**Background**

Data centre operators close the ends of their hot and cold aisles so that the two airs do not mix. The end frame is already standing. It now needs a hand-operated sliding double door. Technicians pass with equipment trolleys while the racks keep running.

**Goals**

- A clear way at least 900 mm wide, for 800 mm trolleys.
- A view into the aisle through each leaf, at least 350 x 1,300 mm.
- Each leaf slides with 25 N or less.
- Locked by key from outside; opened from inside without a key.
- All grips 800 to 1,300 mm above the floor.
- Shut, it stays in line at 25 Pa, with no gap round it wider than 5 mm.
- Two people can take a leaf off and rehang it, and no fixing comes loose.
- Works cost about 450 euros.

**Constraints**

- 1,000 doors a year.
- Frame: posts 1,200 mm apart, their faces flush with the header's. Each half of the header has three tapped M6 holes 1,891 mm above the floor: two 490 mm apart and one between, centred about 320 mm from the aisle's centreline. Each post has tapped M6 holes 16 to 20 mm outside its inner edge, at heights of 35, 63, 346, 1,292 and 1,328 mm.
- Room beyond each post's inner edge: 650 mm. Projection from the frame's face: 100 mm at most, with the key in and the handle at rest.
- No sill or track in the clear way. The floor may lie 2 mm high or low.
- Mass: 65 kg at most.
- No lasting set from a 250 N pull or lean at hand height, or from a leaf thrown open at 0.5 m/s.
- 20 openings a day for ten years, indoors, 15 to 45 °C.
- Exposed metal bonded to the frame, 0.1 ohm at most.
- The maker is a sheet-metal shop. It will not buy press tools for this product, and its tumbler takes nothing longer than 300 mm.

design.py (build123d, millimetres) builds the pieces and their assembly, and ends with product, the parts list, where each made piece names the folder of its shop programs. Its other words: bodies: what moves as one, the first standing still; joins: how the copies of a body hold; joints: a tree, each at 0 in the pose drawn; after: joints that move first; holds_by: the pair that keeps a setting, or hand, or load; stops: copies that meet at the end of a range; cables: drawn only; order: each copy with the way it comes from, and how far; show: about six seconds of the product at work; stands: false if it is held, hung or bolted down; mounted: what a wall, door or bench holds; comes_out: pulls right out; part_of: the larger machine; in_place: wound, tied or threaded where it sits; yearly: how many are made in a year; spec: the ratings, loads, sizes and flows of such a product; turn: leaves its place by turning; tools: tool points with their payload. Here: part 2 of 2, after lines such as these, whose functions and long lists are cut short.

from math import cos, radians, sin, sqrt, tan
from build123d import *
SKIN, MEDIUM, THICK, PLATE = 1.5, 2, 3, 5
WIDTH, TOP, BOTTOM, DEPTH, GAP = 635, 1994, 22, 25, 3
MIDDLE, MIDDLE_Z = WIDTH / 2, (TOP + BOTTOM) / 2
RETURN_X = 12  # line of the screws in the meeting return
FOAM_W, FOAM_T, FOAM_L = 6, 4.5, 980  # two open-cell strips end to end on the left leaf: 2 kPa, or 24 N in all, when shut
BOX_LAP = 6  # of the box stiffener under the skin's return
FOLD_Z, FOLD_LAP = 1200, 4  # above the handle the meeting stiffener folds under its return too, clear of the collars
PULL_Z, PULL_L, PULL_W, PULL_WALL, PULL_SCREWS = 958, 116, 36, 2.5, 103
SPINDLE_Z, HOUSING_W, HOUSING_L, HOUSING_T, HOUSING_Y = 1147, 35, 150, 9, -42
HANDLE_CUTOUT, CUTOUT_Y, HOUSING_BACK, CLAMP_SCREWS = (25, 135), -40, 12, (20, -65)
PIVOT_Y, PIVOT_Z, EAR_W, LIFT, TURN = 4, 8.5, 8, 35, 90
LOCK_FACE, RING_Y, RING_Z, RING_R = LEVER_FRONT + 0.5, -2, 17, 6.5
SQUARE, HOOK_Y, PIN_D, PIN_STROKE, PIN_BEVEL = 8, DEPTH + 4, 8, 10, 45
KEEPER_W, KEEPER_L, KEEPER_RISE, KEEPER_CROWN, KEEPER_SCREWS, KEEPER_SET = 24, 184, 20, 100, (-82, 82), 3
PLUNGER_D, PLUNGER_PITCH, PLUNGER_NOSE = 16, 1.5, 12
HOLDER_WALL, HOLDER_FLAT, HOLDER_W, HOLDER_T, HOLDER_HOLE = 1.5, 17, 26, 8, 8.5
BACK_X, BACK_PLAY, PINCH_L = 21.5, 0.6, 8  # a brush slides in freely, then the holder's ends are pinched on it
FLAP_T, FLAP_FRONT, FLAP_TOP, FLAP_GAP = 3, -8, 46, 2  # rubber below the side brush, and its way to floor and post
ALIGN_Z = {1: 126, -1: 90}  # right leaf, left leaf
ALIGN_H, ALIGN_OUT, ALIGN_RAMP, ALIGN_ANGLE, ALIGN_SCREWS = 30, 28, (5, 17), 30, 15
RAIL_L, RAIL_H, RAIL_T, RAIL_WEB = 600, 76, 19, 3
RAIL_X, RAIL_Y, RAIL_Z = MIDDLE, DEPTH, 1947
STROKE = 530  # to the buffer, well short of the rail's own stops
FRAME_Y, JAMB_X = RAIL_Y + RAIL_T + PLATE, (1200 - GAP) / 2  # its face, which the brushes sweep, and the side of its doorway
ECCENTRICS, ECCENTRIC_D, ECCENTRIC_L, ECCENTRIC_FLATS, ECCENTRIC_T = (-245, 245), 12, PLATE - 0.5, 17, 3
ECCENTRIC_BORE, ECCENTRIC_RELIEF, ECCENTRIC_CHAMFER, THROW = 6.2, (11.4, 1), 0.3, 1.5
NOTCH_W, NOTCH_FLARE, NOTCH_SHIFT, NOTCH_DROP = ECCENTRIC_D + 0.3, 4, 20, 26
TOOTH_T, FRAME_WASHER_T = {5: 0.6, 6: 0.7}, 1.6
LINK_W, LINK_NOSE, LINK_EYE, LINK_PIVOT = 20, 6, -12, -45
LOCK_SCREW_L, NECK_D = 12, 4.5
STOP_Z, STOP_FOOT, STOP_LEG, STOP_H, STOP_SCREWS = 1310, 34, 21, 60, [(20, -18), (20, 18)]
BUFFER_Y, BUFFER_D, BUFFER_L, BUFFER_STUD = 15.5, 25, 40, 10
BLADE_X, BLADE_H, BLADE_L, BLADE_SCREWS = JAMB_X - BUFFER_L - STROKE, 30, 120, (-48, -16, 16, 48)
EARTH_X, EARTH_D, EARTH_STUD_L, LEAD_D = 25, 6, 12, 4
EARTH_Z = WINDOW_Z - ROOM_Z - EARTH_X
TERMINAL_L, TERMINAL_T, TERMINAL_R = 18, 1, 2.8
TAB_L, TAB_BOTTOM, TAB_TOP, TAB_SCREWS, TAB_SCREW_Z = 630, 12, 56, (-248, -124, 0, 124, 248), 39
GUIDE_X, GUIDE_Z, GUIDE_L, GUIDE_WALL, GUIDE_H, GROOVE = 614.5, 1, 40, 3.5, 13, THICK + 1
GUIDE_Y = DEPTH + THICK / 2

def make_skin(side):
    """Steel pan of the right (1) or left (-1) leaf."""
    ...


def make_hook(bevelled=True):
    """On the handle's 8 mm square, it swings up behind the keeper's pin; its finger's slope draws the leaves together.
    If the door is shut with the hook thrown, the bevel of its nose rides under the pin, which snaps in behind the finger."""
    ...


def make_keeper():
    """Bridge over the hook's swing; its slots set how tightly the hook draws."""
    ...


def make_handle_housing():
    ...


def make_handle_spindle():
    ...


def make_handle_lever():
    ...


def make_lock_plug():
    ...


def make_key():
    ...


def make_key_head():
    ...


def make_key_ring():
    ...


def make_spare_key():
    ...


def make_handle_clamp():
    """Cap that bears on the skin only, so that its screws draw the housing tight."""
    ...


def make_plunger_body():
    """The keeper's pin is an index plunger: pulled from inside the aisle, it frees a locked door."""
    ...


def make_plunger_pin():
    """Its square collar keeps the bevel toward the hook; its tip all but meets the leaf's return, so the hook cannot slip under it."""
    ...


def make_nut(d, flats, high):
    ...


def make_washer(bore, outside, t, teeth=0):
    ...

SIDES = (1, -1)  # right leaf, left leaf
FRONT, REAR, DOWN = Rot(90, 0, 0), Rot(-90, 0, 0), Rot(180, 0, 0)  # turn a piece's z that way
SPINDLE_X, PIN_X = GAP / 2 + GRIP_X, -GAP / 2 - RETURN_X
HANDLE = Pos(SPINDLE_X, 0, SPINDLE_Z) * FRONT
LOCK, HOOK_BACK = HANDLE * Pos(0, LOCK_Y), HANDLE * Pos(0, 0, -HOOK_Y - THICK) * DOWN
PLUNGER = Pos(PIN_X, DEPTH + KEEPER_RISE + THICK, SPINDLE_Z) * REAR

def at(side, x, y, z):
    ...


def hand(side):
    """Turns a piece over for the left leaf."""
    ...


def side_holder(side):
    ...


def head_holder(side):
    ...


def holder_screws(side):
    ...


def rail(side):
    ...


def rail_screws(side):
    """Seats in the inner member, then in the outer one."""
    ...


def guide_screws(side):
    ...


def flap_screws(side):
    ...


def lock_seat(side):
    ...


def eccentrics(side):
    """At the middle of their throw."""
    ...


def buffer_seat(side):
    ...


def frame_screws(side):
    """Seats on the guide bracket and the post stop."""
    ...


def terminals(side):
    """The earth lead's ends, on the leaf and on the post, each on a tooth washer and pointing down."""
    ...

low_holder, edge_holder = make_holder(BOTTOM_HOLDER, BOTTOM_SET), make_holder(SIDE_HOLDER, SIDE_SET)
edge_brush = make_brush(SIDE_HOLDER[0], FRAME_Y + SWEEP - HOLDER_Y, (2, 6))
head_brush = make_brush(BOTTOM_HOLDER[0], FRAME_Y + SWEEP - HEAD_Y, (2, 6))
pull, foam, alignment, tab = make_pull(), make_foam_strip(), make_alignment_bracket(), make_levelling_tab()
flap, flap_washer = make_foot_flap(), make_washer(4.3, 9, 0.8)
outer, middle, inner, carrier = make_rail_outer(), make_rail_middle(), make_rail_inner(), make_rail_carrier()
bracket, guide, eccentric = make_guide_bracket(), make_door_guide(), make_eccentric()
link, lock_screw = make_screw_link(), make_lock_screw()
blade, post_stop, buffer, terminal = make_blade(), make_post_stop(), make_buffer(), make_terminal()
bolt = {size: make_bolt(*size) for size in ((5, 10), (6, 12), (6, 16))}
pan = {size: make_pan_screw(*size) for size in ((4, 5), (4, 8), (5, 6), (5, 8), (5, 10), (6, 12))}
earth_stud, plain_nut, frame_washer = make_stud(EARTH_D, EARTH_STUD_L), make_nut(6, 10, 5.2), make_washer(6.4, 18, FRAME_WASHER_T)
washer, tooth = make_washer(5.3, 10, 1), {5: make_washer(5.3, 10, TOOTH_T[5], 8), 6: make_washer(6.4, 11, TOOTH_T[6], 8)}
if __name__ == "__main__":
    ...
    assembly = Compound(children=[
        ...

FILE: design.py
        *[side_holder(s) * edge_brush for s in SIDES],  # Side brush
        *[head_holder(s) * low_holder for s in SIDES],  # Head holder
        *[head_holder(s) * head_brush for s in SIDES],  # Head brush
        *[p * pan[4, 5] for s in SIDES for p in holder_screws(s)],  # Holder screw
        *[at(-1, -FOAM_T / 2, DEPTH / 2, MIDDLE_Z + k * FOAM_L / 2) * foam for k in (-1, 1)],  # Foam strip
        *[at(s, WIDTH + FLAP_T / 2, 0, 0) * flap for s in SIDES],  # Foot flap

        *[p * flap_washer for s in SIDES for p in flap_screws(s)],  # Flap washer
        *[p * Pos(0, 0, 0.8) * pan[4, 8] for s in SIDES for p in flap_screws(s)],  # Flap screw
        *[at(s, 0, DEPTH, ALIGN_Z[s]) * hand(s) * alignment for s in SIDES],  # Alignment bracket
        *[at(s, RETURN_X, DEPTH + MEDIUM, ALIGN_Z[s] + k * ALIGN_SCREWS / 2) * REAR * pan[5, 6] for s in SIDES for k in (-1, 1)],  # Alignment screw
        *[at(s, 0, DEPTH, PULL_Z) * hand(s) * blade for s in SIDES],  # Inside pull
        *[at(s, 0, DEPTH, STOP_Z) * hand(s) * blade for s in SIDES],  # Buffer bracket
        *[buffer_seat(s) * buffer for s in SIDES],  # Buffer
        *[buffer_seat(s) * Pos(0, 0, -THICK) * DOWN * plain_nut for s in SIDES],  # Buffer nut
        *[at(s, RETURN_X, DEPTH + THICK, z + dz) * REAR * pan[5, 8] for s in SIDES for z in (PULL_Z, STOP_Z) for dz in BLADE_SCREWS],  # Angle screw
        *[at(s, MIDDLE, DEPTH + THICK, 0) * FRONT * tab for s in SIDES],  # Levelling tab
        *[at(s, MIDDLE + x, DEPTH + THICK, TAB_SCREW_Z) * REAR * washer for s in SIDES for x in TAB_SCREWS],  # Tab washer
        *[at(s, MIDDLE + x, DEPTH + THICK + 1, TAB_SCREW_Z) * REAR * pan[5, 10] for s in SIDES for x in TAB_SCREWS],  # Tab screw
        *[rail(s) * inner for s in SIDES],  # Rail inner
        *[rail(s) * middle for s in SIDES],  # Rail middle
        *[rail(s) * outer for s in SIDES],  # Rail outer
        *[p * tooth[5] for s in SIDES for seats in rail_screws(s) for p in seats],  # Rail washer
        *[p * Pos(0, 0, TOOTH_T[5]) * pan[5, 10] for s in SIDES for p in rail_screws(s)[0]],  # Rail screw
        *[p * Pos(0, 0, TOOTH_T[5]) * pan[5, 8] for s in SIDES for p in rail_screws(s)[1]],  # Carrier screw
        *[at(s, RAIL_X, FRAME_Y - PLATE * (s < 0), RAIL_Z) * Rot(0, 0, 90 - 90 * s) * FRONT * carrier for s in SIDES],  # Rail carrier
        *[lock_seat(s) * link for s in SIDES],  # Screw link
        *[lock_seat(s) * Pos(LINK_PIVOT, 0, MEDIUM) * pan[5, 6] for s in SIDES],  # Link screw
        *[lock_seat(s) * Pos(0, 0, MEDIUM) * lock_screw for s in SIDES],  # Lock screw
        *[p * eccentric for s in SIDES for p in eccentrics(s)],  # Eccentric
        *[p * Pos(THROW, 0, ECCENTRIC_T) * tooth[6] for s in SIDES for p in eccentrics(s)],  # Tooth washer
        *[p * Pos(THROW, 0, ECCENTRIC_T + TOOTH_T[6]) * bolt[6, 16] for s in SIDES for p in eccentrics(s)],  # Eccentric bolt
        *[p * frame_washer for s in SIDES for p in frame_screws(s)],  # Frame washer
        *[p * Pos(0, 0, FRAME_WASHER_T) * bolt[6, 12] for s in SIDES for p in frame_screws(s)],  # Frame screw
        *[at(s, JAMB_X, FRAME_Y, STOP_Z) * hand(s) * post_stop for s in SIDES],  # Post stop
        *[at(s, MIDDLE, SKIN, EARTH_Z) * REAR * earth_stud for s in SIDES],  # Earth stud
        *[p * Pos(0, 0, -TOOTH_T[6]) * tooth[6] for s in SIDES for p in terminals(s)],  # Earth washer
        *[p * terminal for s in SIDES for p in terminals(s)],  # Earth terminal
        *[terminals(s)[0] * Pos(0, 0, TERMINAL_T) * plain_nut for s in SIDES],  # Earth nut
        *[terminals(s)[1] * Pos(0, 0, TERMINAL_T) * bolt[6, 12] for s in SIDES],  # Earth screw
        *[at(s, GUIDE_X, FRAME_Y, GUIDE_Z) * bracket for s in SIDES],  # Guide bracket
        *[at(s, GUIDE_X, GUIDE_Y, GUIDE_Z + PLATE) * guide for s in SIDES],  # Door guide
        *[p * washer for s in SIDES for p in guide_screws(s)],  # Guide washer
        *[p * Pos(0, 0, 1) * bolt[5, 10] for s in SIDES for p in guide_screws(s)],  # Guide screw
        HANDLE * make_handle_housing(),  # Handle housing-1
        HANDLE * make_handle_spindle(),  # Handle spindle-1
        HANDLE * make_handle_lever(),  # Handle lever-1
        LOCK * make_lock_plug(),  # Lock plug-1
        LOCK * make_key(),  # Key-1
        LOCK * make_key_head(),  # Key head-1
        LOCK * Pos(0, RING_Y - RING_R - 0.3, RING_Z) * make_key_ring(),  # Key ring-1
        LOCK * Pos(0, RING_Y - 2 * RING_R - 0.3, RING_Z) * make_spare_key(),  # Spare key-1
        HANDLE * make_handle_clamp(),  # Handle clamp-1
        *[HANDLE * Pos(0, y, -HOUSING_BACK - 2) * DOWN * pan[4, 8] for y in CLAMP_SCREWS],  # Clamp screw
        HANDLE * Pos(0, 0, -HOOK_Y - THICK) * make_hook(),  # Hook-1
        HOOK_BACK * make_washer(6.4, 12, 1.6),  # Hook washer-1
        HOOK_BACK * Pos(0, 0, 1.6) * tooth[6],  # Hook lock washer-1
        HOOK_BACK * Pos(0, 0, 1.6 + TOOTH_T[6]) * pan[6, 12],  # Hook screw-1
        Pos(PIN_X, DEPTH, SPINDLE_Z) * make_keeper(),  # Keeper-1
        *[Pos(PIN_X, DEPTH + THICK, SPINDLE_Z + z) * REAR * pan[5, 8] for z in KEEPER_SCREWS],  # Keeper screw
        PLUNGER * make_plunger_body(),  # Plunger body-1
        PLUNGER * make_plunger_pin(),  # Plunger pin-1
        PLUNGER * Pos(0, 0, -THICK) * DOWN * make_nut(PLUNGER_D, 24, 8),  # Plunger nut-1
        at(-1, 0, 0, 0) * make_skin(-1),  # Left skin-1
    ])

# ---------------------------------------------------------------- product

PER_LEAF = {"Stud strip": 2, "Clinch stud": 20, "Rail clinch nut": 5, "Tab clinch nut": 5, "Window tape": 2, "Long retainer": 2,
            "Short retainer": 2, "Retainer nut": 20, "Pull screw": 2, "Holder screw": 18, "Alignment screw": 2, "Tab washer": 5, "Tab screw": 5,
            "Rail washer": 9, "Rail screw": 5, "Carrier screw": 4, "Frame screw": 4, "Frame washer": 4, "Guide washer": 2, "Guide screw": 2,
            "Eccentric": 2, "Eccentric bolt": 2, "Tooth washer": 2, "Angle screw": 8, "Earth washer": 2, "Earth terminal": 2,
            "Flap washer": 2, "Flap screw": 2}
NAME = {1: "right", -1: "left"}
SKINS = {1: "Right skin-1", -1: "Left skin-1"}
STIFFENERS = {1: "Stiffener-1", -1: "Left stiffener-1"}
HANDLE_UNIT = ["Handle housing-1", "Handle spindle-1", "Handle lever-1", "Lock plug-1"]
HOOK_SET = ["Hook-1", "Hook washer-1", "Hook lock washer-1", "Hook screw-1"]
FOAM = ["Foam strip-1", "Foam strip-2"]
UNLATCHED = {"lift": LIFT, "turn": TURN}
STAGES = {"rail": RAIL_L / 2, "leaf": STROKE - RAIL_L / 2}
FORE, AFT, ABOVE, BELOW = [0, -1, 0], [0, 1, 0], [0, 0, 1], [0, 0, -1]


def of(side, *names):
    """The copies of these pieces on one side."""
    return [f"{name}-{(side < 0) * PER_LEAF.get(name, 1) + k + 1}" for name in names for k in range(PER_LEAF.get(name, 1))]


def put(copies, way, travel=60):
    return {"put": copies, "from": way, "travel": travel}


def group(name, first, *steps):
    return {"group": name, "steps": [{"put": first}, *steps]}


def leaf_body(s):
    latch = {1: ["Handle housing-1", "Handle clamp-1", "Clamp screw-1", "Clamp screw-2"],
             -1: ["Keeper-1", "Keeper screw-1", "Keeper screw-2", "Plunger body-1", "Plunger nut-1", *FOAM]}
    return [SKINS[s], STIFFENERS[s], *latch[s], *of(s, "Rail washer")[:5], of(s, "Earth washer")[0], of(s, "Earth terminal")[0], *of(
        s, "Box stiffener", "Stud strip", "Clinch stud", "Rail channel", "Rail clinch nut", "Bottom angle", "Tab clinch nut",
        "Window tape", "Window", "Long retainer", "Short retainer", "Retainer nut", "Pull", "Pull screw",
        "Bottom holder", "Bottom brush", "Side holder", "Side brush", "Head holder", "Head brush", "Holder screw",
        "Foot flap", "Flap washer", "Flap screw",
        "Inside pull", "Buffer bracket", "Buffer", "Buffer nut", "Angle screw", "Earth stud", "Earth nut",
        "Alignment bracket", "Alignment screw", "Levelling tab", "Tab washer", "Tab screw", "Rail inner", "Rail screw")]


def clinched(s):
    """Each piece that is welded into the skin, with the studs or nuts that are pressed into it first."""
    pins = of(s, "Clinch stud")
    return list(zip([STIFFENERS[s], *of(s, "Box stiffener", "Stud strip", "Rail channel", "Bottom angle")],
                    (pins[:7], pins[7:14], pins[14:17] + of(s, "Earth stud"), pins[17:], of(s, "Rail clinch nut"), of(s, "Tab clinch nut"))))


def leaf_joins(s):
    """Laps are spot welded; the returns' edges on box and fold (30 in 80, no higher than the return) and the ends of channel and angle are MIG stitched."""
    stiffeners = [STIFFENERS[s], *of(s, "Box stiffener")]
    return [*[[c, SKINS[s], "weld"] for c in stiffeners + of(s, "Stud strip", "Bottom angle")],
            *[[c, upright, "weld"] for c in of(s, "Rail channel", "Bottom angle") for upright in stiffeners],
            *[[c, host, "press"] for host, copies in clinched(s) for c in copies],
            *[[c, SKINS[s], "glue"] for c in of(s, "Window tape")[:1] + FOAM * (s < 0)],  # self-adhesive
            *[[c, *of(s, "Window"), "glue"] for c in of(s, "Window tape")],  # the rear tape keeps its liner toward the retainers
            *[[*of(s, f"{edge} brush", f"{edge} holder"), "crimp"] for edge in ("Bottom", "Side", "Head")]]

def leaf_joints(s):
    """The rail's two stages share the stroke; its detent keeps an unlatched leaf shut."""
    n = NAME[s]
    slide = {"type": "slide", "at": list(rail(s).position), "axis": [s, 0, 0]}
    return [{"name": f"{n} rail", "on": "frame", "moves": f"{n} middle", **slide, "range": [0, STAGES["rail"]], "after": UNLATCHED},
            {"name": f"{n} leaf", "on": f"{n} middle", "moves": f"{n} leaf", **slide, "range": [0, STAGES["leaf"]],
             "after": {**UNLATCHED, f"{n} rail": STAGES["rail"]}}]


def leaf_stops(s):
    ends = (("rail", 0, "Rail middle", "Rail outer"), ("rail", STAGES["rail"], "Rail middle", "Rail outer"),
            ("leaf", 0, "Rail middle", "Rail inner"), ("leaf", STAGES["leaf"], "Buffer", "Post stop"))
    return [{"joint": f"{NAME[s]} {stage}", "at": end, "between": of(s, *pair)} for stage, end, *pair in ends]


def earth_lead(s):
    """4 mm2, finely stranded, 400 long. Its ends lie furthest apart when the leaf is shut, and it never leaves the leaf's back."""
    leaf, post = (list((p * Pos(TERMINAL_L, 0, TERMINAL_R)).position) for p in terminals(s))
    return {"d": LEAD_D, "finish": "#8fb339 plastic", "through": [[f"{NAME[s]} leaf", leaf, BELOW], ["frame", post, ABOVE]]}

def leaf_order(s):
    """A leaf with its rail, as it leaves the factory."""
    n, screws, tapes, washers = NAME[s], of(s, "Holder screw"), of(s, "Window tape"), of(s, "Rail washer")
    own = {1: [put(HANDLE_UNIT, FORE), put(["Handle clamp-1"], AFT), put(["Clamp screw-1", "Clamp screw-2"], AFT), *[put([c], AFT) for c in HOOK_SET]],
           -1: [put([c], [1, 0, 0]) for c in FOAM]}
    inserts = [put([f"@clinched {host}"], AFT) for host, _ in clinched(s)]
    for k, shift in enumerate((FOLD_LAP + 1, -BOX_LAP - 1)):  # both stiffeners slide under their returns
        inserts[k] = {"put": inserts[k]["put"], "path": [[s * shift, 0, 0], [0, 60, 0]]}
    play = BACK_PLAY / 2  # a brush slides along the middle of its channel, and is then pinched down on the floor
    return [
        *[group(f"clinched {host}", [host], put(copies, FORE)) for host, copies in clinched(s)],
        group(f"{n} bottom brush", of(s, "Bottom holder"), {"put": of(s, "Bottom brush"), "path": [[0, -play, 0], [s * (WIDTH + 10), 0, 0]]}),
        group(f"{n} head brush", of(s, "Head holder"), {"put": of(s, "Head brush"), "path": [[0, 0, -play], [s * (WIDTH + 10), 0, 0]]}),
        group(f"{n} side brush", of(s, "Side holder"), {"put": of(s, "Side brush"), "path": [[s * play, 0, 0], [0, 0, TOP]]}),
        group(f"{n} lock", of(s, "Screw link"), {"put": of(s, "Lock screw"), "path": [[s * LINK_EYE, 0, 0], [0, -20, 0]]}),
        group(f"{n} slide", of(s, "Rail carrier"), put([f"@{n} lock"], FORE, 20), put(of(s, "Link screw"), FORE, 20),
              put(of(s, "Rail outer", "Rail middle", "Rail inner"), FORE),
              put(washers[5:], FORE), put(of(s, "Carrier screw"), FORE)),
        group(f"{n} door", [SKINS[s]], *inserts,
              put(tapes[:1], AFT), put(of(s, "Window"), AFT), put(tapes[1:], AFT), put(of(s, "Long retainer", "Short retainer"), AFT),
              put(of(s, "Retainer nut"), AFT), put(of(s, "Pull"), FORE), put(of(s, "Pull screw"), FORE), *own[s],
              put([f"@{n} bottom brush"], FORE), put(screws[:5], FORE), put([f"@{n} side brush"], [s, 0, 0]), put(screws[5:13], [s, 0, 0]),
              *[put(of(s, c), [s, 0, 0]) for c in ("Foot flap", "Flap washer", "Flap screw")],
              put([f"@{n} head brush"], ABOVE), put(screws[13:], ABOVE), put(of(s, "Inside pull", "Buffer bracket"), AFT),
              put(of(s, "Angle screw"), AFT), put(of(s, "Buffer"), [s, 0, 0]), put(of(s, "Buffer nut"), [-s, 0, 0]),
              put(of(s, "Levelling tab"), AFT), put(of(s, "Tab washer"), AFT), put(of(s, "Tab screw"), AFT),
              put([f"@{n} slide"], AFT), put(washers[:5], AFT, 80), put(of(s, "Rail screw"), AFT, 80)),
        group(f"{n} guide", of(s, "Guide bracket"), *[put(of(s, c), ABOVE, 100) for c in ("Door guide", "Guide washer", "Guide screw")]),
    ]


def site_order(s):
    """With its captive lock screw drawn back, a leaf drops into its guide and onto the slack eccentrics, and is pushed toward the middle.
    It is set and locked shut, from inside the aisle: a spanner reaches the header's bolts from below and the post's from the doorway."""
    n = NAME[s]
    on_leaf, on_post = zip(of(s, "Earth washer"), of(s, "Earth terminal"), of(s, "Earth nut", "Earth screw"))
    return [put([f"@{n} guide"], FORE), *[put(of(s, c), FORE) for c in ("Post stop", "Frame washer", "Frame screw")], *[put([c], FORE) for c in on_post],
            *[put(of(s, c), FORE) for c in ("Eccentric", "Tooth washer", "Eccentric bolt")],
            {"put": [f"@{n} door"], "path": [[s * NOTCH_SHIFT, 0, 0], [0, 0, NOTCH_DROP], [0, -150, 0]]},
            *[put([c], AFT) for c in on_leaf]]


def made(name, material, finish, **more):
    return {name: {"folder": name.lower().replace(" ", "_"), "material": material, "finish": finish, **more}}


def bought(what, finish="zinc steel", **more):
    return {"bought": what, "finish": finish, **more}


def thread(d, pitch, start, end, male=False):
    return {"male": male, "d": d, "pitch": pitch, "from": start, "to": end}


PAINT, BLACK = "#434448 paint", "blackened steel"
RAIL = "heavy-duty three-member ball bearing slide 600 x 76 x 19, full extension, rubber end bumpers, hold-in detent, 227 kg a pair, 80 laid flat"
SWING = "swing handle 150 x 35 with spring lift, key lock and friction-sealed 8 mm square spindle"
INDEX = "index plunger M16 x 1.5 x 12, non-rotating pin 8 with lead-in bevel, stroke 10, knob 25, spring return 5 to 10 N"
KEY = "key with plastic head"
TOOTH_M6 = bought("DIN6797 A6.4 external tooth washer", material="spring steel", grams=0.4)

product = {
    "name": "Sliding double aisle door",
    "yearly": 1000,
    "part_of": "aisle containment end frame",
    "stands": False,
    "mounted": [c for s in SIDES for c in of(s, "Rail carrier", "Guide bracket", "Post stop", "Frame screw", "Lock screw", "Eccentric bolt", "Earth screw")
                + of(s, "Earth washer", "Earth terminal")[1::2]],
    "pieces": {
        **made("Right skin", "steel DC01", PAINT), **made("Left skin", "steel DC01", PAINT),
        **made("Stiffener", "mild steel S235", PAINT), **made("Left stiffener", "mild steel S235", PAINT), **made("Box stiffener", "mild steel S235", PAINT),
        **made("Rail channel", "mild steel S235", PAINT), **made("Bottom angle", "mild steel S235", PAINT),
        **made("Stud strip", "steel DC01", PAINT), **made("Window", "acrylic", "clear"),
        **made("Long retainer", "steel DC01", PAINT), **made("Short retainer", "steel DC01", PAINT),
        **made("Pull", "ABS", "#3c3d41 plastic"), **made("Foam strip", "foam", "black foam"),
        **made("Foot flap", "rubber NR", "black rubber"), "Flap washer": bought("ISO7089 M4"), "Flap screw": bought("ISO7045 M4x8"),
        **made("Bottom holder", "aluminium 6063-T6", PAINT, set=True), **made("Side holder", "aluminium 6063-T6", PAINT, set=True),
        **made("Head holder", "aluminium 6063-T6", PAINT, set=True, folder="bottom_holder"),
        **made("Inside pull", "mild steel S235", PAINT), **made("Buffer bracket", "mild steel S235", PAINT, folder="inside_pull"),
        **made("Post stop", "mild steel S235", PAINT), **made("Eccentric", "free-cutting steel 11SMnPb30", "zinc steel"),
        **made("Alignment bracket", "steel DC01", PAINT), **made("Levelling tab", "mild steel S235", "zinc steel"),
        **made("Hook", "mild steel S235", "zinc steel"), **made("Keeper", "mild steel S235", "zinc steel"),
        **made("Rail carrier", "mild steel S235", "zinc steel"), **made("Guide bracket", "mild steel S235", PAINT),
        **made("Door guide", "acetal (POM)", "black plastic"), **made("Screw link", "mild steel S235", "zinc steel"),
        "Rail outer": bought(RAIL, material="steel", grams=1350), "Rail middle": bought(RAIL, material="steel", grams=1600),
        "Rail inner": bought(RAIL, material="steel", grams=800),
        "Handle housing": bought(SWING, "#3c3d41 paint", material="zinc", grams=120,
                                 threads=[thread(4, 0.7, [0, y, -HOUSING_BACK], [0, y, 9 - HOUSING_BACK]) for y in CLAMP_SCREWS]),
        "Handle spindle": bought(SWING, BLACK, material="zinc", grams=30, threads=[thread(6, 1, [0, 0, 0.3 - HOOK_Y - THICK], [0, 0, 12 - HOOK_Y - THICK])]),
        "Handle lever": bought(SWING, "#3c3d41 paint", material="zinc", grams=90), "Lock plug": bought(SWING, "chrome", material="brass", grams=15),
        "Handle clamp": bought("rear cap of the swing handle", "black plastic", material="PA6-GF30", grams=20),
        "Key": bought(KEY, "chrome", material="brass", grams=4), "Key head": bought(KEY, "black plastic", material="PA6", grams=2),
        "Key ring": bought("split ring 14", "chrome", material="spring steel", grams=0.4), "Spare key": bought("spare key", "chrome", material="brass", grams=4),
        "Plunger body": bought(INDEX, material="steel", grams=22, threads=[thread(PLUNGER_D, PLUNGER_PITCH, [0, 0, 0], [0, 0, -PLUNGER_NOSE], True)]),
        "Plunger pin": bought(INDEX, "#c0281e paint", material="steel", grams=25), "Plunger nut": bought("ISO4035 M16x1.5"),
        "Buffer": bought("rubber buffer 25 x 40, 55 Shore A, stud M6 x 10", "black rubber", material="rubber NR", grams=32,
                         threads=[thread(6, 1, [0, 0, 0], [0, 0, -BUFFER_STUD], True)]), "Buffer nut": bought("ISO4032 M6"),
        "Bottom brush": bought("nylon strip brush, 5 mm steel back, 47 high", "#38383b plastic", material="PA6", grams=120),
        "Side brush": bought("nylon strip brush, 5 mm steel back, 27 high", "#38383b plastic", material="PA6", grams=260),
        "Head brush": bought("nylon strip brush, 5 mm steel back, 23 high", "#38383b plastic", material="PA6", grams=80),
        "Window tape": bought("soft double-sided foam tape 10 x 6", "black foam", material="foam", grams=20),
        "Clinch stud": bought("STUD M4x10"), "Retainer nut": bought("ISO10511 M4"),
        "Rail clinch nut": bought("CLINCH M5"), "Tab clinch nut": bought("CLINCH M5"),
        "Pull screw": bought("ISO10642 M3x6"), "Holder screw": bought("ISO7045 M4x5", BLACK), "Alignment screw": bought("ISO7045 M5x6", BLACK),
        "Tab screw": bought("ISO7045 M5x10"), "Tab washer": bought("ISO7089 M5"),
        "Guide screw": bought("ISO4017 M5x10", BLACK), "Guide washer": bought("ISO7089 M5"),
        "Rail screw": bought("ISO7045 M5x10"), "Carrier screw": bought("ISO7045 M5x8"),
        "Rail washer": bought("DIN6797 A5.3 external tooth washer", material="spring steel", grams=0.25),
        "Frame screw": bought("ISO4017 M6x12", hosted=True), "Eccentric bolt": bought("ISO4017 M6x16", hosted=True),
        "Lock screw": bought("captive hexagon screw M6 x 12, waisted shank 4.5, thread 5 long", material="steel", grams=4.5, hosted=True,
                             threads=[thread(6, 1, [0, 0, PLATE - LOCK_SCREW_L], [0, 0, -LOCK_SCREW_L], True)]), "Link screw": bought("ISO7045 M5x6"),
        "Frame washer": bought("large washer 6.4 x 18 x 1.6, ISO 7093", material="steel", grams=2.8),
        "Tooth washer": TOOTH_M6, "Hook lock washer": TOOTH_M6, "Angle screw": bought("ISO7045 M5x8"),
        # the earth stud and a pad round it are masked from the powder
        "Earth stud": bought("STUD M6x12"), "Earth nut": bought("ISO4032 M6"), "Earth screw": bought("ISO4017 M6x12", hosted=True),
        "Earth washer": TOOTH_M6, "Earth terminal": bought("flanged fork terminal M6 for 4 mm2, tinned", material="copper", grams=2),
        "Clamp screw": bought("ISO7045 M4x8"), "Hook screw": bought("ISO7045 M6x12"), "Hook washer": bought("ISO7089 M6"), "Keeper screw": bought("ISO7045 M5x8"),
    },
    "bodies": {
        "frame": [c for s in SIDES for c in of(s, "Rail carrier", "Rail outer")],
        **{f"{NAME[s]} middle": of(s, "Rail middle") for s in SIDES},
        **{f"{NAME[s]} leaf": leaf_body(s) for s in SIDES},
        "spindle": ["Handle spindle-1", *HOOK_SET],
        "lever": ["Handle lever-1"], "plug": ["Lock plug-1"], "pin": ["Plunger pin-1"],
        "keys": ["Key-1", "Key head-1", "Key ring-1", "Spare key-1"],
    },
    "joins": [*leaf_joins(1), *leaf_joins(-1), ["Key ring-1", "Key-1", "linked"], ["Spare key-1", "Key ring-1", "linked"]],
    "joints": [
        *leaf_joints(1), *leaf_joints(-1),
        {"name": "turn", "type": "hinge", "on": "right leaf", "moves": "spindle", "at": list(HANDLE.position), "axis": FORE, "range": [0, TURN],
         "after": {"lift": LIFT}, "holds_by": ["Handle spindle-1", "Handle housing-1"]},  # by its seal; latched, by the folded lever
        {"name": "lift", "type": "hinge", "on": "spindle", "moves": "lever", "at": [SPINDLE_X, -PIVOT_Z, SPINDLE_Z + PIVOT_Y], "axis": [-1, 0, 0],
         "range": [0, LIFT], "after": {"key": TURN}, "holds_by": ["Lock plug-1", "Handle housing-1"]},  # folded; raised, by its spring
        {"name": "key", "type": "hinge", "on": "lever", "moves": "plug", "at": list(LOCK.position), "axis": FORE, "range": [0, TURN]},
        {"name": "key out", "type": "slide", "on": "plug", "moves": "keys", "at": list(LOCK.position), "axis": FORE, "range": [0, 20], "comes_out": True},
        {"name": "inside release", "type": "slide", "on": "left leaf", "moves": "pin", "at": list(PLUNGER.position), "axis": AFT, "range": [0, PIN_STROKE]},
    ],
    "stops": [
        *leaf_stops(1), *leaf_stops(-1),
        *[{"joint": "turn", "at": end, "between": ["Handle spindle-1", "Handle housing-1"]} for end in (0, TURN)],
        *[{"joint": "key", "at": end, "between": ["Lock plug-1", "Handle lever-1"]} for end in (0, TURN)],
        *[{"joint": "inside release", "at": end, "between": ["Plunger pin-1", "Plunger body-1"]} for end in (0, PIN_STROKE)],
        {"joint": "lift", "at": LIFT, "between": ["Handle lever-1", "Handle spindle-1"]},
    ],
    "cables": [earth_lead(s) for s in SIDES],
    "order": [
        *leaf_order(1), *leaf_order(-1),
        group("latch", ["Keeper-1"], put(["Plunger body-1", "Plunger pin-1"], AFT), put(["Plunger nut-1"], FORE)),
        group("keys", ["Key-1", "Key head-1"], put(["Spare key-1"], BELOW), {"put": ["Key ring-1"], "in_place": "opened"}),
        *site_order(1), *site_order(-1),
        put(of(1, "Alignment bracket") + of(-1, "Alignment bracket"), AFT), put(of(1, "Alignment screw") + of(-1, "Alignment screw"), AFT),
        put(["@latch"], AFT), put(["Keeper screw-1", "Keeper screw-2"], AFT), put(["@keys"], FORE),
    ],
    "spec": {
        "size": [2 * (WIDTH + HOLDER_T) + GAP, None, TOP], "grams": 58000, "watts": 0,
        "mates": [["Frame screw-1", "M6"]],
        # a leaf is no plug-in unit: with the other slid aside, two people unhook it from its eccentrics before it comes forward
        "swap": {"pull": FORE, "grip": "Inside pull-1", "release": "turn", "tools": True, "undo": ["Lock screw-1", "Earth nut-1"]},
        "work": [{"drive": "turn", "by": "hand", "out": "turn", "travel": TURN, "newtons": 2600}],  # the hook draws the leaves against the foam
        "loads": [*[{"on": SKINS[s], "newtons": 32, "way": FORE} for s in SIDES],  # 25 Pa across the door
                  *[{"on": SKINS[s], "newtons": 120, "way": BELOW} for s in SIDES],  # half of the leaf's weight more
                  {"on": "Pull-2", "newtons": 250, "way": [-1, 0, 0]},  # a pull on the latched door
                  {"on": "Inside pull-1", "newtons": 250, "way": [1, 0, 0]},  # the same from the aisle
                  {"on": "Post stop-1", "newtons": 500, "way": [1, 0, 0]},  # a leaf meets its buffer at 0.5 m/s
                  {"on": "Pull-1", "newtons": 250, "way": AFT}],  # someone leans on it
    },
    "show": [
        {"move": {"key": TURN}, "seconds": 0.5}, {"move": {"lift": LIFT}, "seconds": 0.4}, {"move": {"turn": TURN}, "seconds": 0.6},
        {"move": {f"{NAME[s]} {stage}": end for s in SIDES for stage, end in STAGES.items()}, "seconds": 2},
        {"move": {f"{NAME[s]} {stage}": 0 for s in SIDES for stage in STAGES}, "seconds": 1.6},
        {"move": {"turn": 0}, "seconds": 0.5}, {"move": {"lift": 0}, "seconds": 0.3}, {"move": {"key": 0}, "seconds": 0.3},
    ],
}
